Hi, I need you on a new product: an electric robot that cleans the floors of public pools. The customer is a hire firm that sends its machines round municipal baths, so they get dragged over tiles, dropped in vans and run six hours most nights by people who never read the instructions. We'd build 120 a year. It's a premium machine: a breakdown on site costs the firm more than a better part would, but I still don't want money wasted.

It works alone in a closed pool, in chlorinated water down to 4 m, sealed to IP68. It only does floors, but some break into slopes of about 15 degrees. It should travel at 14 m/min or more, draw 55 m³/h and hold 3.5 kg of dirt. It runs off the firm's poolside cabinet, 30 V DC and 35 A at most, and must reach 40 m from it; reckon on about 25 V and 570 W at the robot. The cable mustn't end up under the machine. Any way in to the pump's blades has to meet EN 13451-1 (gaps under 8 mm) and the ISO 13857 reach distances for children. The van bay is 850 wide, 650 deep and 500 high, and two people have to lift it, so 35 kg dry at most, not counting the cable. They'll haul it out by hand while it's still full of water: allow a 570 N pull along the machine and 200 N upward as it tips over the edge. That water then has to run out by itself, without the dirt.

The attendant must be able to empty the filter without tools. The firm's workshop must be able to change whatever wears on the floor with hand tools, without stripping the hull. We're a small sheet-metal and machining shop with two people on assembly. A costly mould has to earn its keep at this volume, so only ask for one where nothing simpler will do.

The designer's answer:

**Load cases.** With about 30.4 kg of machine and 3.5 kg of dirt, a 15° slope asks at most 33.9 × 9.81 × sin 15° = 86 N, ignoring buoyancy. Brush and cable drag come on top. At 4 m the seals see 0.39 bar. The flow is 0.0153 m³/s.

1. **Put the pump in the lid and the filter under it.** Water enters two floor slots, passes a low hood and two flaps, leaves its dirt in a well and a mesh bag, and only then meets the propeller.
   - The pump, controller and outlet stand 245 mm high. The hull has 158 mm between floor and deck, so a pump down there would break through the deck and take the filter's place.
   - In the dome, the pump lifts away with the lid and leaves the filter free.
   - The upward jet presses the robot down: 15.3 kg/s × 4.6 m/s = 70 N.

2. **Steer with split rollers.** Front and rear rollers each have two halves that turn separately on a fixed 12.7 mm axle. Each side has one motor, and the speed difference steers. Four motors would double the sealed shafts. Foam rings 152 mm across grip the tiles, and 36 brush rings sweep.

3. **Gear each side down by belt.** The gearmotor gives 4.3 N m at 65 rpm.
   - Directly on a roller that is 57 N a side, 113 N in all. It leaves 27 N for drag and runs twice too fast.
   - A 19:36 toothed belt gives 8.1 N m, or 107 N a side and 214 N in all.
   - Speed is 1.08 × 19/36 × π × 0.152 = 0.27 m/s, or 16.4 m/min.
   - A moulded track takes the drive on to the other roller on that side.

4. **Let the tracks meet the crest first.** On rollers alone, a break of about 9° reaches the track midway between them. The lower runs lie about 4 mm below the belly, so beyond that angle the tracks touch before the sheet does. An acetal shoe backs the middle 90 mm of each run. Its two M5 screws go in from outside, into steel inserts in the wall. Put in from inside, their heads would lie between hood and wall, and a worn shoe would mean opening the hull.

5. **Seal each motor in its own housing.** All three are brushless, for six-hour nights.
   - Each gearmotor sits in an acetal can on an aluminium head, with an O-ring and a lip seal rated at 0.5 bar.
   - The pump motor sits in an aluminium tube cooled by the water round it, under two lip seals. A leak probe on its floor stops the robot.
   - The seals need hard-chromed tracks, which aren't in the model yet. Zinc anodes protect the drive heads and the controller lid.

6. **Clamp steel on steel where plastic would creep.** The side walls are 12.7 mm HDPE. The idler's stud reaches through the wall to a steel slide plate, and the stand-offs bear on steel inserts. Neither joint therefore slackens as the plastic creeps.

7. **Let the water out and keep the dirt in.** Four silicone flaps in the belly are sucked shut in work and open under the water's weight. Bars divide each opening into six flat windows, 7.3 mm high. Eight upright ones would be 16.5 mm wide, twice what a way to the blades may have. The filter well drains through two mesh screens.

8. **Guard the blades with the outlet itself.** Its rings leave 7.8 mm gaps, and their outer face is 45 mm above the blades.

9. **Float the cable.** Two flexible 6 mm² cores over 40 m have up to 0.26 Ω. At 24 A they lose 6.2 V, leaving 23.8 V. A 20 mm foam jacket displaces 314 g/m against a weight of 286 g/m.

**Making**
- Chassis, belly, centre supports and window covers: 316 sheet, laser-cut and bent. No press tool is needed.
- Dome and filter holder: rotationally moulded HDPE. The mould is simple, and both are hollow bodies with narrow mouths that a vacuum-formed shell couldn't leave. The hood is open below, so it is vacuum-formed.
- Walls, screen frames and flap bridge: routed from plate.
- Heads, shafts, wheels, pulleys and outlet: turned, then milled where needed.
- Injection moulds go to brush rings (4,320 a year) and tracks (240), and to ring hubs (480) only if milling them costs more. The track's ribs, cleats and guide rib make one endless shape that cut strip can't give. The dome seal has a simple two-plate mould.
- Propeller: printed, 120 a year.
- Bought: gearmotors, pump stator and rotor, 6902 bearings, seals, belts, plugs, latches, strap handle and fasteners.

**Assembly and service**
1. Build the sealed drives and screw them to the walls with shoes, pulleys and idlers.
2. Fit hood, flaps and centre supports to the belly, then the walls, then the chassis.
3. Turn the robot over. Hang belts and tracks round the wheels and drop each axle, with its two roller halves, into the centre support's open slot. Fit the guide wheels and axle screws, then the stand-offs, tension the belts from outside and screw on the window covers.
4. Build the pump and controller as one unit and hang it in the dome on four posts.
5. Set in the filter, plug in both drive leads and latch the dome.

To empty the filter, open two latches, lift the dome and lay it behind the robot on its coiled leads. Four pegs guide it back, and a tongue keeps it from seating back to front. For new brushes or tracks, unscrew the window covers, slacken the belts, take out the stand-offs and axle screws, slip belts and tracks off the pulleys and shoes through the side windows, and drop the axles out. A worn shoe comes out through its window once its two screws are undone. The hull stays together.

**Check against the brief**
- Van bay: met. 760 wide, about 555 deep with the handle and rope knot, 426 high.
- Drops and dragging: to be tested. The guide wheels stick out furthest at the sides, on 1.9 mm forks that must be thicker if they bend.
- Mass under 35 kg: met on estimate. I budgeted 27 kg and the pieces add up to about 30.4 kg, so my own budget is missed. The cable weighs another 11 kg.
- 14 m/min: met at rated motor speed, 16.4 m/min.
- 55 m³/h: to be tested. The motor gives 1.25 N m × 335 rad/s = 419 W. An estimated 18 kPa of losses needs 275 W in the water. The grille's 3 kPa makes that 321 W, 77% of the shaft power: the propeller's efficiency has to be worked out before release.
- 3.5 kg of dirt: the well holds about 4.5 litres, with the bag above it. To be tested with real dirt. Two 7.5 mm vents in the deck let a little water past the filter.
- 15° slopes: motor force met, 214 N against 86 N; the 128 N left must cover drag, still to be measured. Grip is to be tested, and so is the crest: between shoe and wheel only the track's tension holds it below the belly. How far a crest pushes it up there has to be worked out. Whether a track jumps its seats when the wheel without a belt alone grips is to be tested too.
- 4 m and IP68: seals rated for it; the whole machine is to be tested.
- Six hours a night: seal and foam life to be tested. So is acetal's in chlorinated water, which attacks it; wheels and cans may need another plastic.
- Supply and 40 m reach: met, at 23.8 V × 24 A = 571 W, though about 1 V under the 25 V reckoned on. The cable floats by only 28 g/m. Keeping out from under the machine isn't shown: a 14% squeeze of the foam at 4 m sinks it, so its stiffness must be specified.
- Blade guard: met at the outlet, 7.8 mm and 45 mm. The belly drains (7.3 mm windows behind flaps) and the deck vents (7.5 mm, as 10 mm would be 2 mm too wide) lead the long way round to the pump's intake, and keep the 8 mm limit too. Missed with the dome off: that intake is then open, so the supply must be cut first. Someone will forget, so a fixed grille must cover it, with gaps under 8 mm and over 40 mm from the blades; its flow loss is to be tested. It must also close the way in from the floor slots, which miss the limit at 22 mm with only the bag's cloth behind them. Its place has to be worked out. The ring between pump head and float has about 92 cm², and bars over a third of that would speed the water up to 2.5 m/s and cost some 3 kPa on top of the 18. The wider space below holds the cable and the drive leads. Through bare side windows a hand would reach belts and tracks, so a 1.2 mm steel cover closes each, held by four M4 nuts. Below it the track's lower run stays bare, to meet the crest.
- 570 N and 200 N on the handle: the strap is rated at 1,000 N. Its two M6 screws bear on the deck at 285 / (6 × 1.9) = 25 MPa. Deck bending is to be tested.
- Self-draining, dirt kept in: provided, though standing level it keeps about 9 mm of water in the hull, 16 mm in the well and 11 to 20 mm in the roller cores; draining time to be tested. Question to the buyer: may those last 1 to 2 litres stay? If not, the drains and the well's screens must sit lower and the end caps' flood holes further out.
- Filter without tools: met. Floor wear parts without stripping the hull: met for brushes, foam rings, tracks, guide wheels and track shoes.
- Working alone: a gyroscope and an infrared detector are fitted; navigation is to be tested.
- Cost: not costed. The outlet and the controller pan, turned from solid, waste a lot of material. The ring hub could also be milled from tube, so its mould is the first to cost. Mill it unless 480 a year pay for the mould. Have the pan quoted as tube with a welded floor, and the outlet with its 138 mm flange as a separate ring.

**Open points**
- The intake grille and the shafts' hard chrome aren't in the model that follows, nor are the forms to be quoted.
- Release waits for the grille, the chrome and the sums named above, but not for the quotes.

design.py (build123d, millimetres) builds the pieces and their assembly, and ends with product, the parts list, where each made piece names the folder of its shop programs. Its other words: bodies: what moves as one, the first standing still; joins: how the copies of a body hold; joints: a tree, each at 0 in the pose drawn; after: joints that move first; holds_by: the pair that keeps a setting, or hand, or load; stops: copies that meet at the end of a range; couples: gears, screws, belts and cables; rolls: how it runs on the floor; cables: drawn only; order: each copy with the way it comes from, and how far; show: about six seconds of the product at work; comes_out: pulls right out; along: threaded on before the wire is fixed; bends: pressed aside as the other moves; in_place: wound, tied or threaded where it sits; limbs: a latch, tab or flap that bends as part of its piece; yearly: how many are made in a year; spec: the ratings, loads, sizes and flows of such a product; drives: what moves each axis; tools: tool points with their payload. Part 1 of 3:

FILE: design.py
"""Floor cleaner for public pools: stainless chassis, two tracked roller pairs, and a pump that hangs in the dome over the filter."""

import math
from functools import cache

from build123d import *


# ---- Chassis. x runs along the rollers, the handle is at -y.
SHEET = 1.9
DECK_Z = 180
SIDE_X = 343
BEND_R = 40
DECK_X = SIDE_X - BEND_R
LEG_X = SIDE_X - SHEET
LEG_TOP = DECK_Z - BEND_R
LEG_BOTTOM = 25
DECK_END_Y, DECK_MID_Y, LEG_END_Y, NOSE_Y = 183, 228, 196, 232
NOSE_Z, NOSE_R = (82, 36), (40, 30)
WINDOW_ANGLE, WINDOW_TOP_Y, WINDOW_Y = 40, 53, 82
WINDOW_WAIST, FOOT_Y, FOOT_Z = (92, 85), 68, 55
WINDOW_COVER = (105, 71, 46, 60)  # half its width above and at the foot, the height of the step between them, and its angle round the bend
WINDOW_STUD_Y, WINDOW_STUD_Z = 97, (58, 128)
SLOT_Y, SLOT_W, SLOT_ANGLES = -159, 18, (4, 80)
VENT_AT, VENT_D = (263, 33), 7.5  # under 8 (EN 13451-1)
HATCH = (252, 196, 33)
REACH_W, REACH_R = 116, 184  # bays in the hatch: the dome drains through them, and fingers get under the filter's tray
DECK_SCREW_Y = 94
SOCKET_AT, SOCKET_D = (153, 80), 16  # both at the rear, where the dome is laid down
PEG_R, PEG_ANGLES, PEG_D, PEG_H, PEG_TIP = 175, (44, 136, 242, 298), 24, 72, (6, 32)  # they centre the dome before it reaches the plugs
PEG_THREAD, PEG_BAR = 20, (5, 32)  # the hole for a tommy bar
TAB_STUD_AT = (-14, 178)  # the centre supports' studs, which also pilot the chassis onto the hull

# ---- Rollers
ROLL_Y, AXLE_Z = 192.5, 76
AXLE_D, AXLE_BORE = 12.7, 12.9
AXLE_FLATS, AXLE_FLATS_W, AXLE_LEAD_IN = 10, 3.2, 1  # the centre support holds it by its flats against turning
CORE_D, CORE_WALL = 110, 2.7  # 110 mm pipe
CORE_BORE = CORE_D - 2 * CORE_WALL
CORE_SEAT, CORE_SEAT_L = 105.6, 18
CORE_X = 12
BRUSH_D, BRUSH_W, BRUSH_BAND, BLADES, BRUSHES = 150, 23, 3.2, 36, 8  # stretched onto its core, a brush reaches the floor
BLADE_ROOT, BLADE_TIP, BLADE_GAP = 1.9, 1.3, 3
RING_D, RING_W = 2 * AXLE_Z, 74
RING_X = CORE_X + BRUSHES * BRUSH_W
RING_HUB_BORE, RING_HUB_D, RING_STRETCH = CORE_D + 0.2, 115, 0.7  # the foam's sizes are those that it has when soaked
RING_RIBS, RING_RIB_D, RING_RIB_T, RING_SLIT = 20, 127, 2.6, 1.6  # the hub's ribs lie in slits of the foam: 8 kPa at the rated torque
RING_HUB_DRAFT = 0.7  # from its middle to both ends
CORE_L = (BRUSHES + 1) * BRUSH_W + RING_W
WHEEL_X = CORE_X + CORE_L
STRETCH = 1.15  # a brush ring is this much smaller in radius than its core
END_PLAY = 0.5
CAP_D, CAP_FLANGE, CAP_SPIGOT, CAP_POCKET = 122, 6, 14, 14
HUB_D = 24
FLOOD_D, FLOOD_R = 20, 31
SPIGOT_L, POCKET_D, POCKET_DEPTH = 16, 96, 16
PIN_D, PIN_SEAT, PIN_BACK = 4, 3.93, 8
RIM_D, RIM_W, TEETH_W, DISC_T = 109, 20, 17, 7
DISC_SCREW_R = 30
TRACK_X, TRACK_W, TRACK_T, RIB_H, RIB_W = 296, 40, 4, 3, 3.5
TRACK_STRETCH = 0.5  # the track is this much smaller in radius than its wheels
TRACK_SHORT = 3  # and this much shorter between its centres: it is drawn free, and stretched on
TRACK_RIBS, CLEATS = 54, 17
CLEAT_D, CLEAT_SEAT_D = 7, 8.4
SUPPORT_NOSE, SUPPORT_TAB_Y, SUPPORT_FLANGE = 30, (152, 200), 26
SUPPORT_Z, SUPPORT_SCREW_X, SUPPORT_SCREW_Z = (22, 172), 16, (33, 88, 150)
SUPPORT_HOLE_AT, SUPPORT_HOLE_D = (150, 110), 40
SHOE_L, SHOE_H, SHOE_W, SHOE_RAMP, SHOE_SCREW_Y = 90, 17, 38.1, (14, 4), 28  # it backs the track, which carries the robot over a slope's crest
SHOE_Z = AXLE_Z - RIM_D / 2 + TRACK_STRETCH + CLEAT_D / 2 + 0.6

# ---- Belt stage: HTD 8M, 15 wide, 78 teeth
PITCH, BELT_W, BELT_TEETH, PULLEY_TEETH, WHEEL_TEETH = 8, 15, 78, 19, 36
CORD_DEPTH, BELT_BACK, TOOTH_R, TOOTH_DEPTH, GAP_R, TIP_R = 0.69, 1.9, 2.5, 1.57, 2.75, 0.8  # the HTD 8M form
PULLEY_R, WHEEL_R = (n * PITCH / (2 * math.pi) for n in (PULLEY_TEETH, WHEEL_TEETH))
BELT_X = WHEEL_X + RIM_W + 1
DRIVE_Z = 84
PULLEY_X, PULLEY_W, PULLEY_FLANGE_D, PULLEY_FLANGE = BELT_X - 2, 22, 54, 3.5
CROSS_PIN, CROSS_PIN_AT, PIN_CHAMFER_D = 24, 3, 5.4
IDLER_AT, IDLER_D, IDLER_W, IDLER_BORE, IDLER_TRAVEL = (60, 95.6), 34, 17, 10, 12  # it presses on the belt's back, and takes up 11 of its length
STUD_D, STUD_FOOT, NUT_PLATE, NUT_PLATE_T, NUT_POCKET = 15, (30, 3), (14, 28, 4.5), 4.76, 7
STUD_SPIGOT_D, STUD_PLAY = NUT_PLATE[0], 0.1  # the stud reaches through the wall and is clamped on a slide plate, steel on steel

# ---- Hull
SPACER_L, SPACER_D, SPACER_BORE, POST_AF = 50, 10, 5.3, 10
SPACER_Y, SPACER_Z = (-100, -78, 78, 100), 34
WALL_T = 12.7
INSERT_D, INSERT_L, INSERT_FLANGE = 8, WALL_T, (12, 1)  # a stand-off bears on its insert
WALL_X = LEG_X - SPACER_L - WALL_T
BELLY_T, BELLY_Y, BELLY_Z, BELLY_R, BELLY_LIP = 1.21, 110, 19, 1.6, 14  # the floor lies 4 above the tracks' lower run
FLOOR_Z, HULL_TOP = BELLY_Z + BELLY_T, DECK_Z - SHEET
BELLY_SCREW_Z = (58, 150)
INLET, INLET_Y = (460, 22), 45
FLAP, FLAP_T, STRIP_W, FLAP_PITCH = (172, 52), 1.5, 12, 60
PORT, PORT_FROM_SCREWS, FLAP_ROOT, FLAP_LIFT, DRAIN_LIFT = (160, 30), 24, 8, 60, 30
PORT_BAR, DRAIN_WINDOWS, INLET_WINDOWS = 4, (2, 3), 5  # a drain's windows, in three rows, are under 8 high (EN 13451-1); bars carry the shut flaps: 0.1 bar sags one 0.1 into a drain's window, against a lap of 7
INLET_PORT = (164, 36)  # in the filter holder, under its flaps
DRAIN_X, DRAIN_Z = 128, 68
HOOD, HOOD_H, HOOD_T, HOOD_FLANGE, HOOD_DRAFT, HOOD_R = (500, 180, 25), 23, 2.65, 16, 10, 6
HOOD_THINNING = 0.85  # its sides against its flats
HOOD_SCREWS = [(x, y) for x in (-210, -70, 70, 210) for y in (-99, 99)]
THROAT = (186, 120, 14)
GASKET_W, GASKET_T, GASKET_SQUEEZE = 11, 10, 3.3  # drawn at its free thickness

# ---- Sealed drive
GEAR_D, GEAR_L, GEAR_FLANGE_D, GEAR_FLANGE, GEAR_SCREW_R, PILOT_D = 52, 105, 70, 6, 30.5, 32
GEAR_SHAFT_D, GEAR_SHAFT_L, GEAR_FLAT = 10, 22, 4.5
HEAD_D, HEAD_FLANGE, HEAD_SPIGOT, HEAD_SCREW_R, NOSE_D = 100, 8, 5, 45, 44
MOTOR_X = WALL_X - HEAD_FLANGE - HEAD_SPIGOT
SHAFT_D, BEARING_BORE, BEARING_D, BEARING_W, SEAL_D, SEAL_W = 12, 15, 28, 7, 22, 7  # bearing 6902, which passes clear over the track of the lip seal 12 x 22 x 7
BEARING_AT, LIP_T, SEAL_LEAD_IN = 26, 2.5, (10.4, 2.5)
BEARING_SEAT, JOURNAL_D = BEARING_D + 0.02, BEARING_BORE + 0.01  # H7 and k6: a bearing is pressed onto its shaft first, and slides into its seat
COUPLING_D, COUPLING_AT, SHOULDER_D, SET_SCREW_AT = 20, 4, 18, (10, 18)
CORD, GROOVE_DEPTH, GROOVE_W = 3, 2.35, 4  # O-rings
CAN_BORE, CAN_D, CAN_L, CAN_END, CAN_FLANGE, CAN_FLAT = 72, 80, 140, 22, 9.5, 38
CAN_GLAND_AT, CAN_WAY_R, CAN_WELL = CAN_L - 11, 14, 18
CAN_RELIEF_D = 6  # the tips of the head's screws run free in the can's flange
ANODE = (5.3, 18, 5)  # one on each aluminium housing, renewed with the bag

# ---- Guide wheels
GUIDE_X, GUIDE_Z, GUIDE_D, GUIDE_H, GUIDE_EDGE = 365, 68, 30, 34, 6
FORK_W, FORK_GAP, FORK_STUD_Z = 22, GUIDE_H + 1, 59
SLEEVE_D, SLEEVE_BORE, GUIDE_BORE = 7.94, 5.2, 8.2

# ---- Dome
DOME_T = 4
RIM_Z, RIM_R, SHOULDER_Z, SHOULDER_R = 201, 212, 307, 198
GRIP_R, GRIP_TOP_R, GRIP_ROOT, GRIP_TIP, GRIP_TOP_TIP = 248, 202, 29, 20, 25
BALL_Z, BALL_R, TIER_Z, CROWN_Z = 298, 166, 317, 406  # the upper tier is a belt of a ball
TIER_R, CROWN_R = (math.sqrt(BALL_R ** 2 - (z - BALL_Z) ** 2) for z in (TIER_Z, CROWN_Z))
DISH_Z, DISH_R, DISH_TOP_R = 392, 80, 102
NOTCH_W, NOTCH_FLARE = 76, 35
NECK_R, NECK_Z, MOUTH_R = 198, 188, 188
KEY_R, KEY_W, KEY_ANGLE = 170, 60, PEG_ANGLES[2] - 180  # a tongue in the mouth: with the dome turned round, it lands on a peg
SEAL_R = 208
SEAL_STRETCH, SKIRT_T, SKIRT_PRESS = 1.8, 1.4, 1.5
ENTRY_Z, ENTRY_D, ENTRY_NUT, CABLE_D = 338, 25, 30, 20
SHEATH_D = 12  # the cable without its foam jacket
LATCH_ANGLE, LATCH_R, LATCH_PIN_Z, LATCH_HEAD_Z = 236, 228, 191, 225
LATCH_HEAD_D, LATCH_HEAD_L, LATCH_STEM_D, LATCH_EYE_D, LATCH_SCREW_Y = 20, 44, 11, 17, 17
KEEPER_T, KEEPER_SCREW_Z = 1.5, (219.5, 230.5)
HANDLE_AT, GRIP_AT, HANDLE_GRIP_L, HANDLE_GRIP_D, HANDLE_RIBS = (76, -211), (-265, 167), 100, 20, 11
COVER, COVER_T, COVER_Y = (66, 80), 7, -91
COVER_SCREW_AT = (22, -73)
SENSOR, SENSOR_Y, SENSOR_LEAD_AT, SENSOR_LEAD_HOLE = (46, 38, 5), -108, (12, -104), 11  # the hole passes the lead's plug
BLEED_AT, BLEED_D, BLEED_H = (0, -62), 15, 9
OUTLET_D, OUTLET_FOOT_D, OUTLET_TOP, OUTLET_BORE = 81, 84, 426, 75
OUTLET_BEAD_D, OUTLET_BEAD_Z, GUARD_RECESS = 90, (405, 407.5), 3
VANES, VANE_T, VANE_H, VANE_FILLET, GUARD_GAP, GUARD_RINGS = 4, 1.6, 12, 2.5, 7.8, 3  # gaps under 8 (EN 13451-1), over 40 above the blades (ISO 13857, for children)
POST_R, POST_ANGLE = 62, 45

# ---- Pump and controller
FLANGE_D, OUTLET_FLANGE, BELL_L = 138, 4, 31
POST_TOP = DISH_Z - DOME_T - OUTLET_FLANGE
POST_Z = POST_TOP - SPACER_L
PUMP_FLANGE, PUMP_SPIGOT, PUMP_BEARING_AT, PRELOAD_H = 7, 10, -4, 1.5
TUBE_D, TUBE_BORE, TUBE_L, TUBE_LAND = 88, 80, 82, (16, 22, 77)
TUBE_Z = POST_Z - PUMP_FLANGE - TUBE_L
STACK_L, WINDING_D, WINDING_L, STATOR_BORE, ROTOR_D = 36, 72, 10, 43, 42
STACK_Z = TUBE_Z + TUBE_LAND[1]
PUMP_SHAFT_Z, COLLAR_D = TUBE_Z + PUMP_SPIGOT - BEARING_W, 20
PROP_Z, PROP_H, PROP_D, PROP_HUB, PROP_BORE, PROP_FLAT = POST_TOP - 25, 24, OUTLET_BORE - 3, 26, 9, 3.6
PROP_BLADES, PROP_SWEEP, PROP_RISE, PROP_CAMBER, PROP_EDGE, PROP_T = 5, 60, 16.5, 0.15, 1.4, 3.2
PROP_ROOT_EDGE, PROP_ROOT_T = 2, 6  # a blade thickens toward the hub
LID_D, LID_T, LID_SPIGOT, LID_SCREW_R, GLAND_R, PHASE_AT = 170, 8, 6, 80.5, 60, (0, -26)
LID_Z, LID_RECESS = TUBE_Z - LID_T, (84, 8)
PHASE_PITCH, PHASE_PLUG_AT = 3.5, (0, 26)  # MR30 plug
PHASE_D, BUSH_SEAT, BUSH_L, PROBE_D = 15, 17, 12, 3  # the hole passes the plug; a slit bush then seals the motor's room from the board's
PAN_BORE, PAN_H, PAN_FLOOR, PAN_WALL, PAN_FLANGE = 144, 56, 4, 3, 8
PAN_Z = LID_Z - PAN_H
BOARD_D, BOARD_T, BOARD_SPACER = 140, 1.6, 40  # room for a mated XT60 and the bend of its leads
BOARD_SCREWS = [(x, y) for x in (-58, 58) for y in (-18, 18)]
BOARD_Z = LID_Z - LID_SPIGOT - BOARD_SPACER - BOARD_T
HEAT_PAD = (56, 26, 5)
HEAT_PAD_AT = (0, 48)
SUPPLY_ANGLE, DRIVE_ANGLES, SENSOR_ANGLE = 135, (45, 225), 315  # the plugs on the board
LID_SUPPLY_ANGLE, LID_DRIVE_ANGLES, LID_SENSOR_ANGLE = 180, (72, 108), 270  # their leads' ways through the lid, none of them over a plug
PROBE_PLUG_AT, REMOTE_PLUG_AT = (24, -38), (-55, 29)
LEAD_D, COIL_AT, COIL_R, COIL_PITCH, COIL_TURNS = 5, (45, 88, 305), 15, 7, 8  # the drive leads are coiled cords
FLOAT_R, FLOAT_BORE_R, FLOAT_GAP, FLOAT_LUG = 134, 92, 64, 26

# ---- Filter
HOLDER_T = 3
HOLDER_Z = FLOOR_Z + HOOD_H + GASKET_T - GASKET_SQUEEZE
WELL, WELL_DRAFT, WELL_R = (236, 180, 25), 2, 7
HUMP, HUMP_H, HUMP_DRAFT = (186, 126, 14), 36, 5
TRAY_Z, TRAY_H, TRAY_R, TRAY_MOUTH_R = DECK_Z + 2, 26, 158, 137
WAIST_R, BEAD_Z, ELASTIC_D, ELASTIC_GRIP = 150, TRAY_Z + 12, 10, 0.4
SCREEN, SCREEN_Z, SCREEN_PORT, SCREEN_WINDOWS, SCREEN_BAR = (176, 52, 4), HOLDER_Z + 34, (154, 30), 4, 6  # the well drains through a screen in each long side
FRAME_T, SCREEN_SCREWS = 9.53, [(x, y) for x in (-78, 0, 78) for y in (-20.5, 20.5)]
INLET_SCREW_Y, BRIDGE_T, BRIDGE_PILOT, BRIDGE_RECESS = 13, 12.7, 3.2, (10, 4)
BAG_T, BAG_TOP, BAG_DIMPLE_R, BAG_CREST_R, BAG_R, BAG_HEM_Z = 0.5, 280, 80, 108, 12, TRAY_Z + 1
BAG_FLOOR, BAG_SIDE = PAN_Z - BAG_T, TRAY_R + 0.1
ELASTIC_R, ELASTIC_Z = WAIST_R + BAG_T + ELASTIC_D / 2 - ELASTIC_GRIP, BEAD_Z - BAG_T - ELASTIC_D / 2
MAST_D, RIBS, WIRE_D, RIB_SOCKET, RIB_FOOT_R = 20, 6, 3, 6.5, 144
RIB_Z, RIB_HOLE, RIB_FOOT_HOLE = BAG_FLOOR - 6, WIRE_D + 0.1, WIRE_D + 0.2  # a rib is captive in the mast, and a clip keeps its foot in the tray
RIB_CLIP = (WIRE_D - 0.08, 9.7, 1.3)

PITCHES = {3: 0.5, 4: 0.7, 5: 0.8, 6: 1, 12: 1.5, 20: 1.5}
CLEAR = {3: 3.4, 4: 4.5, 5: 5.5, 6: 6.6}
UP = (Align.CENTER, Align.CENTER, Align.MIN)
DOWN = (Align.CENTER, Align.CENTER, Align.MAX)


def polar(r, angle):
    return r * math.cos(math.radians(angle)), r * math.sin(math.radians(angle))


def ring_of(r, count, start=0):
    return [polar(r, start + 360 * k / count) for k in range(count)]


def facing(point, way):
    """A place whose z points that way."""
    return Location(Plane(point, z_dir=way))


def outline(*corners, plane=Plane.XY, ease=fillet):
    """A polygon; a corner's third number is its radius."""
    with BuildSketch() as sketch:
        with BuildLine():
            Polyline(*(c[:2] for c in corners), close=True)
        make_face()
        for x, y, size in (c for c in corners if len(c) > 2):
            ease(sketch.vertices().sort_by_distance((x, y, 0))[0], size)
    return plane * sketch.sketch


def half_section(*corners):
    """Half the section of a turned piece, as (radius, z); a corner's third number is its chamfer."""
    return outline(*corners, plane=Plane.XZ, ease=chamfer)


def pad(size, z=0, grow=0):
    """A rounded rectangle (length, width, radius) at height z."""
    with BuildSketch() as sketch:
        RectangleRounded(size[0] + 2 * grow, size[1] + 2 * grow, size[2] + grow)
    return Plane.XY.offset(z) * sketch.sketch


def drill_depth(d, depth):
    return depth + 2.5 * PITCHES[d]


@cache
def tapped(d, depth):
    """A blind tapped hole from z = 0 down, with the drilled hole under it."""
    with BuildPart() as hole:
        Cylinder(d / 2, depth, align=DOWN)
        Cylinder((d - PITCHES[d]) / 2, drill_depth(d, depth), align=DOWN)
    return hole.part


def loop(wheels, grow=0):
    """The face inside a band round wheels (x, y, radius), listed anticlockwise; one that lies on the band's back has a negative radius."""
    ways = []
    for (x0, y0, r0), (x1, y1, r1) in zip(wheels, wheels[1:] + wheels[:1]):
        ways.append(math.degrees(math.atan2(y1 - y0, x1 - x0) - math.acos((r0 - r1) / math.hypot(x1 - x0, y1 - y0))))
    on = lambda wheel, angle: Vector(wheel[:2]) + Vector(polar(wheel[2] + grow, angle))
    with BuildSketch() as sketch:
        with BuildLine():
            for k, wheel in enumerate(wheels):
                come, go = ways[k - 1], ways[k]
                ThreePointArc(on(wheel, come), on(wheel, come + (go - come) % math.copysign(360, wheel[2]) / 2), on(wheel, go))
                Line(on(wheel, go), on(wheels[(k + 1) % len(wheels)], go))
        make_face()
    return sketch.sketch


def stations(wheels, count):
    """Even places round that band, from the first wheel's +x point on, each with its x pointing outward."""
    path = loop(wheels).face().outer_wire()
    start = path.param_at_point((wheels[0][0] + wheels[0][2], wheels[0][1], 0))
    places, sense = [], math.copysign(1, (path % start).Y)
    for k in range(count):
        point, along = path @ ((start + k / count) % 1), path % ((start + k / count) % 1)
        places.append(Location(Plane(point, along.cross(Vector(0, 0, sense)), (0, 0, 1))))
    return places


def tooth_tip(pitch_r):
    """The centre of the round that leads from an HTD pulley's rim into its gap on +x."""
    gap, tip = pitch_r - TOOTH_DEPTH, pitch_r - CORD_DEPTH - TIP_R
    return polar(tip, math.degrees(math.acos((gap ** 2 + tip ** 2 - (GAP_R + TIP_R) ** 2) / (2 * gap * tip))))


def tooth_gaps(pitch_r, count):
    """The gaps of an HTD pulley, each with its two rounded tips."""
    centre, tip = Vector(pitch_r - TOOTH_DEPTH, 0), Vector(tooth_tip(pitch_r))
    flank, rim = centre + (tip - centre).normalized() * GAP_R, tip + tip.normalized() * TIP_R
    with BuildSketch() as gap:
        with BuildLine():
            RadiusArc(centre - Vector(GAP_R, 0), flank, GAP_R)
            RadiusArc(flank, rim, -TIP_R)
            Polyline(rim, rim + Vector(2, 0), (rim.X + 2, 0))
            mirror(about=Plane.XZ)
        make_face()
    with BuildSketch() as sketch:
        with PolarLocations(0, count):
            add(gap.sketch)
    return sketch.sketch


def barred(size, count, bar=PORT_BAR, rows=1):
    """An opening (length, width) that bars divide into windows."""
    long, high = (size[0] + bar) / count - bar, (size[1] + bar) / rows - bar
    with BuildSketch() as sketch:
        with GridLocations(long + bar, high + bar, count, rows):
            RectangleRounded(long, high, min(3.5, high / 3))
    return sketch.sketch


# ---------------------------------------------------------------- chassis and hull


def deck_outline():
    with BuildSketch() as sketch:
        with BuildLine():
            for way in (1, -1):
                ThreePointArc((-DECK_X, way * DECK_END_Y), (0, way * DECK_MID_Y), (DECK_X, way * DECK_END_Y))
                Line((way * DECK_X, -DECK_END_Y), (way * DECK_X, DECK_END_Y))
        make_face()
    return sketch.sketch


def hatch_outline():
    with BuildSketch() as sketch:
        Rectangle(2 * DECK_X, REACH_W)
        Circle(REACH_R, mode=Mode.INTERSECT)
        RectangleRounded(*HATCH)
        fillet([v for v in sketch.vertices() if abs(abs(v.Y) - REACH_W / 2) < 1e-6], 5)
    return sketch.sketch


def leg_outline(way):
    """The front or the rear leg of a side, as (y, z)."""
    corners = [(WINDOW_Y, LEG_TOP), (*WINDOW_WAIST, 20), (FOOT_Y, FOOT_Z, 10), (FOOT_Y, LEG_BOTTOM, 6), (SPACER_Y[-1] + 15, LEG_BOTTOM, 40),
               (NOSE_Y - 8, NOSE_Z[1], NOSE_R[1]), (NOSE_Y, NOSE_Z[0], NOSE_R[0]), (LEG_END_Y, LEG_TOP)]
    return outline(*((way * y, *rest) for y, *rest in corners))


def across_bend(first, last, y_first, y_last, past=(0, 0)):
    """A cut square through the bend between two angles from the top, whose half width changes evenly."""
    sections = []
    for angle in [first - past[0]] * bool(past[0]) + [first + (last - first) * k / 4 for k in range(5)] + [last + past[1]] * bool(past[1]):
        half = y_first + (y_last - y_first) * (angle - first) / (last - first)
        x, z = polar(1, 90 - angle)
        sections.append(Face(Wire.make_polygon([(DECK_X + r * x, y, LEG_TOP + r * z) for r, y in ((30, -half), (50, -half), (50, half), (30, half))])))
    return sections


LATCHES = [Rot(0, 0, LATCH_ANGLE + turn) for turn in (0, 180)]
LATCH_SCREWS = [tuple((latch * Pos(LATCH_R, y)).position)[:2] for latch in LATCHES for y in (-LATCH_SCREW_Y, LATCH_SCREW_Y)]
HANDLE_SCREWS = [(way * HANDLE_AT[0], HANDLE_AT[1]) for way in (-1, 1)]
DECK_SCREWS = [(x * (WALL_X + WALL_T / 2), y * DECK_SCREW_Y) for x in (1, -1) for y in (-1, 1)]
PEGS = [polar(PEG_R, angle) for angle in PEG_ANGLES]
TAB_STUDS = [(way * TAB_STUD_AT[0], way * TAB_STUD_AT[1]) for way in (1, -1)]
SOCKET_HOLES = [(way * SOCKET_AT[0], SOCKET_AT[1]) for way in (1, -1)]
DECK_HOLES = [*((at, CLEAR[4]) for at in LATCH_SCREWS), *((at, CLEAR[6]) for at in HANDLE_SCREWS), *((at, CLEAR[5]) for at in DECK_SCREWS + TAB_STUDS),
              *(((way * VENT_AT[0], way * VENT_AT[1]), VENT_D) for way in (1, -1)), *((at, SOCKET_D + 0.2) for at in SOCKET_HOLES)]
FORK_STUDS = [(y, FORK_STUD_Z) for y in (-ROLL_Y, ROLL_Y)]
WINDOW_STUDS = [(way * WINDOW_STUD_Y, z) for way in (-1, 1) for z in WINDOW_STUD_Z]


def leg_cuts():
    with BuildSketch() as cuts:
        with Locations(*((y, SPACER_Z) for y in SPACER_Y)):
            Circle(CLEAR[5] / 2)
        with Locations((-ROLL_Y, AXLE_Z), (ROLL_Y, AXLE_Z)):
            Circle(CLEAR[6] / 2)
    return cuts.sketch


def make_chassis():
    bend_axis = Axis((DECK_X, 0, LEG_TOP), (0, 1, 0))
    with BuildPart() as chassis:
        with BuildSketch(Plane.YZ.offset(DECK_X)):
            with Locations((0, DECK_Z - SHEET / 2)):
                Rectangle(2 * NOSE_Y, SHEET)
        revolve(axis=bend_axis, revolution_arc=90)
        loft(across_bend(0, 90, DECK_END_Y, LEG_END_Y, (15, 15)), mode=Mode.INTERSECT)
        loft(across_bend(WINDOW_ANGLE, 90, WINDOW_TOP_Y, WINDOW_Y, (0, 12)), mode=Mode.SUBTRACT)
        slot = Plane.YZ.offset(DECK_X) * outline(*((SLOT_Y + y * SLOT_W / 2, DECK_Z + z * 5) for y, z in ((-1, -1), (1, -1), (1, 1), (-1, 1))))
        revolve(slot.rotate(bend_axis, SLOT_ANGLES[0]), bend_axis, SLOT_ANGLES[1] - SLOT_ANGLES[0], mode=Mode.SUBTRACT)
        with BuildSketch(Plane.YZ.offset(LEG_X)):
            for way in (1, -1):
                add(leg_outline(way))
            add(leg_cuts(), mode=Mode.SUBTRACT)
            with Locations(*FORK_STUDS, *WINDOW_STUDS):
                Circle(4 / 2, mode=Mode.SUBTRACT)
        extrude(amount=SHEET, dir=(1, 0, 0))
        mirror(about=Plane.YZ)
        with BuildSketch(Plane.XY.offset(HULL_TOP)):
            add(deck_outline())
            add(hatch_outline(), mode=Mode.SUBTRACT)
            for at, d in DECK_HOLES + [(at, 6) for at in PEGS]:
                with Locations(at):
                    Circle(d / 2, mode=Mode.SUBTRACT)
        extrude(amount=SHEET, dir=(0, 0, 1))
    return chassis.part


def make_peg():
    with BuildPart() as peg:
        revolve(half_section((0, 0), (PEG_D / 2, 0, 0.3), (PEG_D / 2, PEG_H - PEG_TIP[1]), (PEG_TIP[0] / 2, PEG_H, 1), (0, PEG_H)))
        with Locations(facing((0, 0, 0), (0, 0, -1))):
            add(tapped(6, PEG_THREAD), mode=Mode.SUBTRACT)
        with Locations((0, 0, PEG_BAR[1])):
            Cylinder(PEG_BAR[0] / 2, 2 * PEG_D, rotation=(0, 90, 0), mode=Mode.SUBTRACT)
    return peg.part


FLAP_SCREWS = [k * FLAP_PITCH for k in (-1, 0, 1)]


def belly_wall_cuts():
    """What is cut out of the belly's rear wall, as (x, z); the front wall is the same turned round."""
    with BuildSketch() as cuts:
        with Locations(*((x, DRAIN_Z - PORT_FROM_SCREWS) for x in (-DRAIN_X, DRAIN_X))):
            add(barred(PORT, DRAIN_WINDOWS[0], rows=DRAIN_WINDOWS[1]))
        with Locations(*((x + step, DRAIN_Z) for x in (-DRAIN_X, DRAIN_X) for step in FLAP_SCREWS)):
            Circle(CLEAR[4] / 2)
        with Locations(*((way * (WALL_X + WALL_T / 2), z) for way in (1, -1) for z in BELLY_SCREW_Z), *((SUPPORT_SCREW_X, z) for z in SUPPORT_SCREW_Z)):
            Circle(CLEAR[5] / 2)
    return cuts.sketch


def belly_floor_cuts():
    with BuildSketch() as cuts:
        with Locations((0, INLET_Y), (0, -INLET_Y)):
            SlotOverall(*INLET)
    return cuts.sketch


def make_belly():
    inner, outer, lip = BELLY_Y - BELLY_T, BELLY_R + BELLY_T, BELLY_Y + BELLY_LIP
    half = [(BELLY_Y, BELLY_Z, outer), (BELLY_Y, HULL_TOP - BELLY_T, BELLY_R), (lip, HULL_TOP - BELLY_T), (lip, HULL_TOP), (inner, HULL_TOP, outer), (inner, FLOOR_Z, BELLY_R)]
    with BuildPart() as belly:
        extrude(outline(*half, *((-y, *rest) for y, *rest in reversed(half)), plane=Plane.YZ), WALL_X + WALL_T, both=True)
        extrude(Plane.XY.offset(BELLY_Z) * belly_floor_cuts(), 5, both=True, mode=Mode.SUBTRACT)
        with Locations(*((*at, FLOOR_Z) for at in HOOD_SCREWS)):
            Hole(4 / 2, BELLY_T)
        for turn in (0, 180):
            extrude(Rot(0, 0, turn) * (Plane.XZ.offset(-BELLY_Y) * belly_wall_cuts()), 5, both=True, mode=Mode.SUBTRACT)
    return belly.part


WALL_EDGE_HOLES = [*(((way * (BELLY_Y - BELLY_T), z), (way, 0)) for way in (1, -1) for z in BELLY_SCREW_Z), *(((way * DECK_SCREW_Y, HULL_TOP), (0, 1)) for way in (1, -1))]
HEAD_SCREWS = [(y, DRIVE_Z + z) for y, z in ring_of(HEAD_SCREW_R, 4, 45)]
SHOE_SCREWS = [(way * SHOE_SCREW_Y, SHOE_Z + SHOE_H / 2) for way in (-1, 1)]
WALL_HOLES = {CLEAR[5]: HEAD_SCREWS, INSERT_D: [(y, SPACER_Z) for y in SPACER_Y] + SHOE_SCREWS}
NUT_WAY = (NUT_PLATE[0] + 0.4, NUT_PLATE[1] + IDLER_TRAVEL, NUT_PLATE[2])
WALL_PILOT, WALL_PILOT_DEPTH = 3.6, 20


def make_wall():
    half = BELLY_Y - BELLY_T
    with BuildPart() as wall:
        with BuildSketch():
            add(outline((-half, FLOOR_Z, 3), (half, FLOOR_Z, 3), (half, HULL_TOP, 3), (-half, HULL_TOP, 3)))
            with Locations((0, DRIVE_Z)):
                Circle(NOSE_D / 2 + 0.1, mode=Mode.SUBTRACT)
            for d, places in WALL_HOLES.items():
                with Locations(*places):
                    Circle(d / 2, mode=Mode.SUBTRACT)
            with Locations(IDLER_AT):
                SlotCenterToCenter(IDLER_TRAVEL, NUT_WAY[0], rotation=90, mode=Mode.SUBTRACT)
        extrude(amount=WALL_T)
        extrude(Pos(*IDLER_AT) * pad(NUT_WAY), NUT_POCKET, mode=Mode.SUBTRACT)
        with Locations(*(facing((*at, WALL_T / 2), (*way, 0)) for at, way in WALL_EDGE_HOLES)):
            Cylinder(WALL_PILOT / 2, WALL_PILOT_DEPTH, align=DOWN, mode=Mode.SUBTRACT)
    return wall.part


def make_shoe():
    half, (run, rise) = SHOE_L / 2, SHOE_RAMP
    with BuildPart() as shoe:
        with BuildSketch():
            add(outline((-half, SHOE_Z + rise, 3), (run - half, SHOE_Z, 20), (half - run, SHOE_Z, 20), (half, SHOE_Z + rise, 3), (half, SHOE_Z + SHOE_H, 3), (-half, SHOE_Z + SHOE_H, 3)))
        extrude(amount=SHOE_W)
        with Locations(*SHOE_SCREWS):
            Cylinder(CLEAR[5] / 2, SHOE_W, align=UP, mode=Mode.SUBTRACT)
    return shoe.part


def hood_body(inset):
    """The hood's hump, outside or inside, with its flange."""
    slope, lift, side = math.tan(math.radians(HOOD_DRAFT)), HOOD_T - inset, inset * HOOD_THINNING
    with BuildPart() as body:
        loft([pad(HOOD, lift, -side), pad(HOOD, HOOD_H - inset, -side - slope * (HOOD_H - HOOD_T))], ruled=True)
        fillet(body.edges().group_by(Axis.Z)[-1], HOOD_R - inset)
        extrude(pad(HOOD, lift, HOOD_FLANGE + 10 * inset), -HOOD_T - 2 * inset)
        fillet([e for e in body.edges() if abs(e.center().Z - lift) < 1e-6 and abs(e.center().X) < HOOD[0] / 2 + 1 and abs(e.center().Y) < HOOD[1] / 2 + 1], 2 + inset / 2)
    return body.part


def make_hood():
    with BuildPart() as hood:
        add(hood_body(0))
        add(hood_body(HOOD_T), mode=Mode.SUBTRACT)
        extrude(pad(THROAT, HOOD_H), -2 * HOOD_T, mode=Mode.SUBTRACT)
        with Locations(*((x, y, HOOD_T) for x, y in HOOD_SCREWS)):
            Hole(CLEAR[4] / 2, 2 * HOOD_T)
    return hood.part


def make_gasket():
    with BuildPart() as gasket:
        extrude(pad(HUMP, 0, WELL_R + GASKET_W), GASKET_T)
        extrude(pad(HUMP, 0, WELL_R), GASKET_T, mode=Mode.SUBTRACT)
    return gasket.part


def make_flap():
    with BuildPart() as flap:
        with BuildSketch():
            with Locations((0, (FLAP[1] - STRIP_W) / 2)):
                RectangleRounded(*FLAP, 4)
            with Locations(*((x, 0) for x in FLAP_SCREWS)):
                Circle(CLEAR[4] / 2, mode=Mode.SUBTRACT)
        extrude(amount=FLAP_T)
    return flap.part


def make_strip():
    with BuildPart() as strip:
        extrude(pad((FLAP[0], STRIP_W, 4)), SHEET)
        with Locations(*((x, 0, SHEET) for x in FLAP_SCREWS)):
            Hole(CLEAR[4] / 2)
    return strip.part


def support_outline(back, top):
    """The centre support as (y, z), from y = back on, with its tab up to z = top. The axle drops out of its slot."""
    (low, high), (near, far), nose = SUPPORT_Z, SUPPORT_TAB_Y, ROLL_Y + SUPPORT_NOSE
    with BuildSketch() as sketch:
        add(outline((back, low), (BELLY_Y + 10, low), (nose, AXLE_Z - 22, 20), (nose, AXLE_Z + 20, 20), (far, AXLE_Z + 50, 20), (far, top), (near, top), (near, high), (back, high)))
        with Locations((ROLL_Y, AXLE_Z + AXLE_BORE / 2)):
            RectangleRounded(AXLE_FLATS + 0.3, AXLE_Z, 2, align=(Align.CENTER, Align.MAX), mode=Mode.SUBTRACT)
        fillet([v for v in sketch.vertices() if abs(v.X - ROLL_Y) < AXLE_FLATS and v.Y < AXLE_Z], 3)
        with Locations(SUPPORT_HOLE_AT):
            Circle(SUPPORT_HOLE_D / 2, mode=Mode.SUBTRACT)
    return sketch.sketch


def make_support():
    bend, tab, half = BELLY_Y + 2 * SHEET, HULL_TOP - 2 * SHEET, SHEET / 2
    with BuildPart() as support:
        extrude(Plane.YZ * support_outline(bend, tab), half, both=True)
        extrude(outline((-half, bend + 1), (-half, BELLY_Y, 2 * SHEET), (SUPPORT_FLANGE, BELLY_Y), (SUPPORT_FLANGE, BELLY_Y + SHEET),
                        (half, BELLY_Y + SHEET, SHEET), (half, bend + 1), plane=Plane.XY.offset(SUPPORT_Z[0])), SUPPORT_Z[1] - SUPPORT_Z[0], dir=(0, 0, 1))
        extrude(outline((half, tab - 1), (half, HULL_TOP, 2 * SHEET), (-SUPPORT_FLANGE, HULL_TOP), (-SUPPORT_FLANGE, HULL_TOP - SHEET),
                        (-half, HULL_TOP - SHEET, SHEET), (-half, tab - 1), plane=Plane.XZ.offset(-SUPPORT_TAB_Y[0])), SUPPORT_TAB_Y[1] - SUPPORT_TAB_Y[0], dir=(0, 1, 0))
        with Locations((*TAB_STUD_AT, HULL_TOP)):
            Hole(5 / 2, SHEET)
        with Locations(*(facing((SUPPORT_SCREW_X, BELLY_Y + SHEET, z), (0, 1, 0)) for z in SUPPORT_SCREW_Z)):
            Hole(CLEAR[5] / 2, SHEET)
    return support.part


def make_window_cover():
    """It closes a side window, and is bent a little wider than the chassis, so that its flat lies down on the legs."""
    half, foot, step, angle = WINDOW_COVER
    with BuildPart() as cover:
        with BuildSketch(Plane.YZ.offset(SIDE_X)):
            add(outline((half, LEG_TOP), (-half, LEG_TOP), (-half, step, 6), (-foot, step, 3), (-foot, LEG_BOTTOM, 3), (foot, LEG_BOTTOM, 3), (foot, step, 3), (half, step, 6)))
            with Locations(*WINDOW_STUDS):
                Circle(CLEAR[4] / 2, mode=Mode.SUBTRACT)
        extrude(amount=BELLY_T, dir=(1, 0, 0))
        with BuildSketch(Plane.XY.offset(LEG_TOP)):
            with Locations((SIDE_X + BELLY_T / 2, 0)):
                Rectangle(BELLY_T, 2 * half)
        revolve(axis=Axis((SIDE_X - BEND_R - 1, 0, LEG_TOP), (0, -1, 0)), revolution_arc=angle)
    return cover.part


def make_fork():
    reach, half = GUIDE_X - SIDE_X, FORK_GAP / 2
    with BuildPart() as fork:
        extrude(outline((reach + 20, half + SHEET), (0, half + SHEET, 2 * SHEET), (0, -half - SHEET, 2 * SHEET), (reach + 20, -half - SHEET), (reach + 20, -half),
                        (SHEET, -half, SHEET), (SHEET, half, SHEET), (reach + 20, half), plane=Plane.XZ), FORK_W / 2, both=True)
        with BuildSketch():
            SlotCenterToCenter(2 * reach, FORK_W)
            with Locations((reach, 0)):
                Circle(CLEAR[5] / 2, mode=Mode.SUBTRACT)
        extrude(amount=FORK_GAP, both=True, mode=Mode.INTERSECT)
        with BuildSketch(Plane.YZ):
            with Locations((0, AXLE_Z - GUIDE_Z)):
                Circle(CLEAR[6] / 2)
            with Locations((0, FORK_STUD_Z - GUIDE_Z)):
                Circle(CLEAR[4] / 2)
        extrude(amount=SHEET, mode=Mode.SUBTRACT)
    return fork.part


def make_guide_wheel():
    with BuildPart() as wheel:
        Cylinder(GUIDE_D / 2, GUIDE_H, align=UP)
        fillet(wheel.edges().filter_by(GeomType.CIRCLE), GUIDE_EDGE)
        Cylinder(GUIDE_BORE / 2, GUIDE_H, align=UP, mode=Mode.SUBTRACT)
        chamfer(wheel.edges().filter_by(GeomType.CIRCLE).group_by(SortBy.RADIUS)[0], 0.3)
    return wheel.part


def make_sleeve():
    with BuildPart() as sleeve:
        revolve(half_section((SLEEVE_BORE / 2, 0), (SLEEVE_D / 2, 0, 0.3), (SLEEVE_D / 2, FORK_GAP, 0.3), (SLEEVE_BORE / 2, FORK_GAP)))
    return sleeve.part


# ---------------------------------------------------------------- rollers

AXLE_THREAD = 15


def make_axle():
    with BuildPart() as axle:
        Cylinder(AXLE_D / 2, 2 * LEG_X)
        chamfer(axle.edges().filter_by(GeomType.CIRCLE), AXLE_LEAD_IN)
        with Locations(*((way * (AXLE_FLATS + AXLE_D) / 2, 0) for way in (1, -1))):
            Box(AXLE_D, AXLE_D, AXLE_FLATS_W, mode=Mode.SUBTRACT)
        with Locations(*(facing((0, 0, way * LEG_X), (0, 0, way)) for way in (1, -1))):
            add(tapped(6, AXLE_THREAD), mode=Mode.SUBTRACT)
    return axle.part


def make_core():
    with BuildPart() as core:
        revolve(half_section((CORE_SEAT / 2, 0, 0.5), (CORE_D / 2, 0), (CORE_D / 2, CORE_L), (CORE_SEAT / 2, CORE_L, 0.5), (CORE_SEAT / 2, CORE_L - CORE_SEAT_L), (CORE_BORE / 2, CORE_L - CORE_SEAT_L - 1),
                             (CORE_BORE / 2, CORE_SEAT_L + 1), (CORE_SEAT / 2, CORE_SEAT_L)))
        with Locations((0, 0, CORE_L - PIN_BACK)):
            Cylinder(PIN_D / 2, 2 * CORE_D, rotation=(0, 90, 0), mode=Mode.SUBTRACT)
    return core.part


def make_end_cap():
    hub, seat = SHEET / 2 + END_PLAY - CORE_X, CORE_SEAT / 2 + 0.045
    with BuildPart() as cap:
        revolve(half_section((AXLE_BORE / 2, hub, 0.5), (HUB_D / 2, hub, 0.5), (HUB_D / 2, -CAP_FLANGE), (CAP_D / 2, -CAP_FLANGE, 1), (CAP_D / 2, 0, 0.5), (seat, 0),
                             (seat, CAP_SPIGOT, 1), (POCKET_D / 2, CAP_SPIGOT), (POCKET_D / 2, CAP_SPIGOT - CAP_POCKET), (AXLE_BORE / 2, CAP_SPIGOT - CAP_POCKET, 0.5)))
        with PolarLocations(FLOOD_R, 4):
            Hole(FLOOD_D / 2)
    return cap.part


def make_brush():
    band = CORE_D / 2 - STRETCH + BRUSH_BAND
    blade = outline((band - 1, -BLADE_ROOT / 2), (BRUSH_D / 2, -BLADE_TIP / 2), (BRUSH_D / 2, BLADE_TIP / 2), (band - 1, BLADE_ROOT / 2))
    with BuildPart() as brush:
        with BuildSketch():
            with PolarLocations(0, BLADES):
                add(blade)
        extrude(amount=BRUSH_W - BLADE_GAP)
        Cylinder(band, BRUSH_W, align=UP)
        Cylinder(band - BRUSH_BAND, BRUSH_W, align=UP, mode=Mode.SUBTRACT)
    return brush.part


def make_ring_hub():
    half, slope = RING_W / 2, math.tan(math.radians(RING_HUB_DRAFT))
    bore, outside, lean = RING_HUB_BORE / 2, RING_HUB_D / 2, half * slope
    root, tip, side = outside - 1, RING_RIB_D / 2, RING_RIB_T / 2
    with BuildPart() as rib:
        loft([outline((root, less - side), (tip - less, less - side), (tip - less, side - less), (root, side - less), plane=Plane.XY.offset(z)) for z, less in ((0, lean), (half, 0), (RING_W, lean))], ruled=True)
    with BuildPart() as hub:
        revolve(half_section((bore + lean, 0), (outside - lean, 0), (outside, half), (outside - lean, RING_W), (bore + lean, RING_W), (bore, half)))
        with PolarLocations(0, RING_RIBS):
            add(rib.part)
    return hub.part


def make_traction_ring():
    with BuildPart() as ring:
        Cylinder(RING_D / 2, RING_W, align=UP)
        Cylinder(RING_HUB_D / 2 - RING_STRETCH, RING_W, align=UP, mode=Mode.SUBTRACT)
        with PolarLocations(0, RING_RIBS // 2, angular_range=180):
            Box(RING_RIB_D, RING_SLIT, RING_W, align=UP, mode=Mode.SUBTRACT)
    return ring.part


WHEEL_L = LEG_X - END_PLAY - WHEEL_X
DISC_PILOT, DISC_PILOT_DEPTH = 3.2, 15
CLEAT_L = RIM_W - (TRACK_X - WHEEL_X) + 1


@cache
def wheel_blank():
    seat, tips = CORE_SEAT / 2 - 0.1, WHEEL_R - CORD_DEPTH
    with BuildPart() as wheel:
        revolve(half_section((POCKET_D / 2, -SPIGOT_L), (seat, -SPIGOT_L, 1), (seat, 0), (RIM_D / 2, 0), (RIM_D / 2, RIM_W, 0.5), (tips, RIM_W), (tips, RIM_W + TEETH_W),
                             (HUB_D / 2, RIM_W + TEETH_W), (HUB_D / 2, WHEEL_L, 0.5), (AXLE_BORE / 2, WHEEL_L, 0.5), (AXLE_BORE / 2, POCKET_DEPTH, 0.5), (POCKET_D / 2, POCKET_DEPTH)))
    return wheel.part


def make_wheel():
    with BuildPart() as wheel:
        add(wheel_blank())
        extrude(Plane.XY.offset(RIM_W) * tooth_gaps(WHEEL_R, WHEEL_TEETH), TEETH_W, mode=Mode.SUBTRACT)
        with BuildSketch(Plane.XY.offset(RIM_W)):
            with PolarLocations(RIM_D / 2 + CLEAT_SEAT_D / 2, CLEATS):
                SlotCenterToCenter(CLEAT_SEAT_D, CLEAT_SEAT_D)
        extrude(amount=-CLEAT_L, mode=Mode.SUBTRACT)
        with Locations(*((*at, RIM_W + TEETH_W) for at in ring_of(DISC_SCREW_R, 3))):
            Hole(DISC_PILOT / 2, DISC_PILOT_DEPTH)
        with Locations((0, 0, -PIN_BACK)):
            Cylinder(PIN_SEAT / 2, 2 * CORE_D, rotation=(0, 90, 0), mode=Mode.SUBTRACT)
    return wheel.part


DISC_BORE, DISC_RECESS = 9, 3.5


def make_disc():
    with BuildPart() as disc:
        revolve(half_section((HUB_D / 2 + 0.1, 0), (RIM_D / 2, 0, 1), (RIM_D / 2, DISC_T, 1), (HUB_D / 2 + 0.1, DISC_T)))
        with Locations(*((*at, DISC_T) for at in ring_of(DISC_SCREW_R, 3))):
            CounterBoreHole(CLEAR[4] / 2, DISC_BORE / 2, DISC_RECESS)
    return disc.part


TRACK_Y = ROLL_Y - TRACK_SHORT / 2
TRACK_CORD_R = CLEATS * TRACK_Y / (TRACK_RIBS - CLEATS) * 2 / math.pi
TRACK_WHEELS = [(TRACK_Y, 0, TRACK_CORD_R), (-TRACK_Y, 0, TRACK_CORD_R)]
GUIDE_RIB_Z = BELT_X - TRACK_X


def make_track():
    inside = RIM_D / 2 - TRACK_STRETCH - TRACK_CORD_R
    back, places = inside + TRACK_T, stations(TRACK_WHEELS, TRACK_RIBS)
    rib = outline((back - 1, -RIB_W / 2 - 0.3), (back + RIB_H, -RIB_W / 2 + 0.5), (back + RIB_H, RIB_W / 2 - 0.5), (back - 1, RIB_W / 2 + 0.3))
    with BuildPart() as track:
        with BuildSketch():
            add(loop(TRACK_WHEELS, back))
            with Locations(*places):
                add(rib)
            add(loop(TRACK_WHEELS, inside), mode=Mode.SUBTRACT)
        extrude(amount=TRACK_W)
        with BuildSketch(Plane.XY.offset(GUIDE_RIB_Z)):  # the rib that runs between wheel and disc
            add(loop(TRACK_WHEELS, inside + 1))
            add(loop(TRACK_WHEELS, inside - CLEAT_D / 2 - 0.3), mode=Mode.SUBTRACT)
        extrude(amount=BELT_W)
        with BuildSketch():  # cleats
            with Locations(*(place * Pos(inside - 0.1, 0) for place in places)):
                Circle(CLEAT_D / 2 - 0.1)
        extrude(amount=GUIDE_RIB_Z)
    return track.part


# ---------------------------------------------------------------- drives

HEAD_L = BEARING_AT + BEARING_W + 1 + SEAL_W + LIP_T
GEAR_THREAD = 7.5


def make_drive_head():
    face, back = HEAD_SPIGOT, HEAD_SPIGOT + HEAD_FLANGE
    with BuildPart() as head:
        revolve(half_section((PILOT_D / 2, 0, 0.5), (CAN_BORE / 2 - 0.05, 0, 0.5), (CAN_BORE / 2 - 0.05, face), (HEAD_D / 2, face, 0.5), (HEAD_D / 2, back, 0.5), (NOSE_D / 2, back),
                             (NOSE_D / 2, HEAD_L, 1), (SHAFT_D / 2 + 1, HEAD_L), (SHAFT_D / 2 + 1, HEAD_L - LIP_T), (SEAL_D / 2, HEAD_L - LIP_T), (SEAL_D / 2, BEARING_AT + BEARING_W, 0.5),
                             (BEARING_SEAT / 2, BEARING_AT + BEARING_W), (BEARING_SEAT / 2, BEARING_AT - 2, 0.5), (PILOT_D / 2, BEARING_AT - 2)))
        with Locations(*(facing((*at, 0), (0, 0, -1)) for at in ring_of(GEAR_SCREW_R, 4, 45))):
            add(tapped(4, GEAR_THREAD), mode=Mode.SUBTRACT)
        for d, start in ((4, 0), (5, 45)):
            with PolarLocations(HEAD_SCREW_R, 4, start):
                Hole(d / 2)
    return head.part


CAN_THREAD, CAN_WAY_D = 10, 10.5


def make_can():
    floor = CAN_END - CAN_L
    with BuildPart() as can:
        revolve(half_section((0, -CAN_L), (CAN_D / 2, -CAN_L, 1), (CAN_D / 2, -CAN_FLANGE), (HEAD_D / 2, -CAN_FLANGE, 0.5), (HEAD_D / 2, 0, 0.5), (CAN_BORE / 2 + GROOVE_W, 0),
                             (CAN_BORE / 2 + GROOVE_W, -GROOVE_DEPTH), (CAN_BORE / 2, -GROOVE_DEPTH, 0.3), (CAN_BORE / 2, floor), (CAN_WAY_R, floor), (CAN_WAY_R, floor - CAN_WELL), (0, floor - CAN_WELL)))
        with PolarLocations(HEAD_SCREW_R, 4):
            Hole(CLEAR[4] / 2, CAN_FLANGE)
        with PolarLocations(HEAD_SCREW_R, 4, 45):
            Hole(CAN_RELIEF_D / 2, CAN_FLANGE)
        with Locations((CAN_FLAT, 0, -CAN_L)):
            Box(10, CAN_D, CAN_END, align=(Align.MIN, Align.CENTER, Align.MIN), mode=Mode.SUBTRACT)
        with Locations(facing((CAN_FLAT, 0, -CAN_GLAND_AT), (1, 0, 0))):
            Hole(12 / 2, CAN_THREAD)
            Hole(CAN_WAY_D / 2, CAN_FLAT - CAN_WAY_R + 3)
    return can.part


SHAFT_L = PULLEY_X + PULLEY_W - 0.2 - MOTOR_X
SHAFT_PIN_AT = PULLEY_X + CROSS_PIN_AT - MOTOR_X
END_THREAD = 10.5


def make_drive_shaft(stock=0):
    """stock: what the grinder takes off the journal and the seal's track."""
    journal, track, step = (JOURNAL_D + stock) / 2, (SHAFT_D + stock) / 2, BEARING_AT + BEARING_W + 0.5
    with BuildPart() as shaft:
        revolve(half_section((GEAR_SHAFT_D / 2, COUPLING_AT, 0.3), (COUPLING_D / 2, COUPLING_AT, 0.5), (COUPLING_D / 2, BEARING_AT - 1, 0.5), (SHOULDER_D / 2, BEARING_AT - 1), (SHOULDER_D / 2, BEARING_AT),
                             (journal, BEARING_AT), (journal, step, 0.5), (track, step), (track, SHAFT_L - SEAL_LEAD_IN[1]), (SEAL_LEAD_IN[0] / 2, SHAFT_L),
                             (0, SHAFT_L), (0, GEAR_SHAFT_L + 1), (GEAR_SHAFT_D / 2, GEAR_SHAFT_L + 1)))
        with Locations((0, 0, SHAFT_L)):
            add(tapped(5, END_THREAD), mode=Mode.SUBTRACT)
        with Locations(*(facing((COUPLING_D / 2, 0, z), (1, 0, 0)) for z in SET_SCREW_AT)):
            Cylinder(5 / 2, COUPLING_D / 2, align=DOWN, mode=Mode.SUBTRACT)
        with Locations((0, 0, SHAFT_PIN_AT)):
            Cylinder(PIN_D / 2, COUPLING_D, rotation=(0, 90, 0), mode=Mode.SUBTRACT)
        with Locations(*(facing((way * SHAFT_D / 2, 0, SHAFT_PIN_AT), (way, 0, 0)) for way in (1, -1))):  # no edge meets the seal's lip
            Cone(0, PIN_CHAMFER_D, PIN_CHAMFER_D, mode=Mode.SUBTRACT)
    return shaft.part


PULLEY_BORE, PIN_SLOT_W = 12.1, PIN_D + 0.1


@cache
def pulley_blank():
    tips, teeth = PULLEY_R - CORD_DEPTH, PULLEY_W - PULLEY_FLANGE
    with BuildPart() as pulley:
        revolve(half_section((PULLEY_BORE / 2, 0, 0.5), (tips, 0, 0.5), (tips, teeth), (PULLEY_FLANGE_D / 2, teeth), (PULLEY_FLANGE_D / 2, PULLEY_W, 0.8), (PULLEY_BORE / 2, PULLEY_W)))
    return pulley.part


def make_pulley():
    with BuildPart() as pulley:
        add(pulley_blank())
        extrude(tooth_gaps(PULLEY_R, PULLEY_TEETH), PULLEY_W - PULLEY_FLANGE, mode=Mode.SUBTRACT)
        with BuildSketch():
            SlotCenterToCenter(CROSS_PIN, PIN_SLOT_W)
        extrude(amount=CROSS_PIN_AT + PIN_D / 2, mode=Mode.SUBTRACT)
    return pulley.part


def make_idler():
    with BuildPart() as idler:
        revolve(half_section((IDLER_BORE / 2, 0, 0.3), (IDLER_D / 2, 0, 0.5), (IDLER_D / 2, IDLER_W, 0.5), (IDLER_D / 2 - 5, IDLER_W), (IDLER_D / 2 - 5, IDLER_W - 3), (IDLER_BORE / 2, IDLER_W - 3)))
    return idler.part

STUD_SHOULDER = BELT_X - 1.2 - WALL_X - WALL_T
STUD_L = STUD_SHOULDER + IDLER_W - 3 + 0.4
STUD_SPIGOT_L = WALL_T - NUT_POCKET + STUD_PLAY


def make_stud():
    """Its screw passes through it from outside, into the nut plate."""
    journal, bore, (foot, foot_t) = IDLER_BORE / 2 - 0.06, CLEAR[5] / 2, STUD_FOOT
    with BuildPart() as stud:
        revolve(half_section((bore, -STUD_SPIGOT_L), (STUD_SPIGOT_D / 2, -STUD_SPIGOT_L, 0.3), (STUD_SPIGOT_D / 2, 0), (foot / 2, 0, 0.3), (foot / 2, foot_t, 0.3),
                             (STUD_D / 2, foot_t, 1), (STUD_D / 2, STUD_SHOULDER, 0.3), (journal, STUD_SHOULDER), (journal, STUD_L, 0.3), (bore, STUD_L)))
    return stud.part


def make_slide_plate():
    """It fills the wall's pocket, whose end takes the belt's push on the idler."""
    with BuildPart() as plate:
        with BuildSketch():
            add(pad(NUT_WAY, grow=-0.2))
            SlotCenterToCenter(IDLER_TRAVEL, CLEAR[5], rotation=90, mode=Mode.SUBTRACT)
        extrude(amount=NUT_PLATE_T)
    return plate.part


def make_nut_plate():
    with BuildPart() as plate:
        extrude(pad(NUT_PLATE), NUT_PLATE_T)
        Hole(5 / 2)
    return plate.part


# ---------------------------------------------------------------- dome


def dome_plan(z, inset):
    """The lower tier's outline at height z: a circle with a flared grip on each side."""
    part = (z - RIM_Z) / (SHOULDER_Z - RIM_Z)
    between = lambda low, high: low + (high - low) * part
    r, grip, tip = between(RIM_R, SHOULDER_R), between(GRIP_R, GRIP_TOP_R), between(GRIP_TIP, GRIP_TOP_TIP)
    with BuildSketch() as plan:
        with BuildLine():
            for turn in (0, 180):
                for way in (1, -1):
                    Line(polar(r, turn + way * GRIP_ROOT), polar(grip, turn + way * tip))
                ThreePointArc(*(polar(grip, turn + a) for a in (-tip, 0, tip)))
                ThreePointArc(*(polar(r, turn + a) for a in (GRIP_ROOT, 90, 180 - GRIP_ROOT)))
        make_face()
        fillet(plan.vertices(), 14)
        if inset:
            offset(amount=-inset * 1.04)
    return Plane.XY.offset(z) * plan.sketch


def dome_profile(inset):
    """Half the section of neck, shoulder, upper tier and dish."""
    shoulder = (SHOULDER_R - 5, SHOULDER_Z - 2)
    with BuildSketch() as profile:
        with BuildLine():
            Polyline((-20, NECK_Z), (NECK_R, NECK_Z), (NECK_R, RIM_Z), (NECK_R + 7, RIM_Z), (shoulder[0] + 1, shoulder[1] - 20), shoulder, (TIER_R, TIER_Z))
            RadiusArc((TIER_R, TIER_Z), (CROWN_R, CROWN_Z), -BALL_R)
            Polyline((CROWN_R, CROWN_Z), (DISH_TOP_R, CROWN_Z), (DISH_R, DISH_Z), (-20, DISH_Z), (-20, NECK_Z))
        make_face()
        for corner, radius in (((NECK_R, NECK_Z), 5), ((NECK_R, RIM_Z), 2), ((TIER_R, TIER_Z), 6), ((CROWN_R, CROWN_Z), 18), ((DISH_TOP_R, CROWN_Z), 30)):
            fillet(profile.vertices().sort_by_distance((*corner, 0))[0], radius)
        if inset:
            offset(amount=-inset, kind=Kind.INTERSECTION)
        Rectangle(2 * RIM_R, 2 * CROWN_Z, align=Align.MIN, mode=Mode.INTERSECT)
    return Plane.XZ * profile.sketch


@cache
def dome_body(inset):
    """The dome as it leaves the mould, or with inset the room in it."""
    flare = math.tan(math.radians(NOTCH_FLARE))
    half, floor = NOTCH_W / 2 + inset * (math.hypot(1, flare) - flare), DISH_Z - inset
    with BuildPart() as crown:
        revolve(dome_profile(inset))
        notch = outline((-half, floor), (half, floor), (half + 40 * flare, floor + 40), (-half - 40 * flare, floor + 40), plane=Plane.XZ)
        extrude(notch, RIM_R, dir=(0, -1, 0), mode=Mode.SUBTRACT)
        if not inset:
            on_flank = lambda p: abs(abs(p.X) - half - (p.Z - floor) * flare) < 0.01 and p.Z > floor + 0.01
            fillet([e for e in crown.edges() if (p := e @ 0.5).Y < 0 and e.geom_type != GeomType.LINE and (on_flank(p) or abs(p.Z - floor) < 0.01 and p.Y < -CROWN_R)], DOME_T)
    with BuildPart() as body:
        loft([dome_plan(RIM_Z + inset, inset), dome_plan(SHOULDER_Z - inset, inset)], ruled=True)
        fillet(body.edges().group_by(Axis.Z)[-1], 8 - inset)
        fillet(body.edges().group_by(Axis.Z)[0], 6 - 0.8 * inset)
        add(crown.part)
    return body.part


def on_dome(angle, z):
    """The place on the dome's wall at that bearing and height, with z pointing out and x along the rim."""
    if z < SHOULDER_Z:
        lean = math.atan2(RIM_R - SHOULDER_R, SHOULDER_Z - RIM_Z)
        r = RIM_R - (z - RIM_Z) * math.tan(lean)
    else:
        lean = math.asin((z - BALL_Z) / BALL_R)
        r = BALL_R * math.cos(lean)
    return Location(Plane((*polar(r, angle), z), (*polar(1, angle + 90), 0), (*polar(math.cos(lean), angle), math.sin(lean))))


ENTRY = on_dome(180, ENTRY_Z)
KEEPER_SCREWS = [on_dome(LATCH_ANGLE + turn, z) for turn in (0, 180) for z in KEEPER_SCREW_Z]
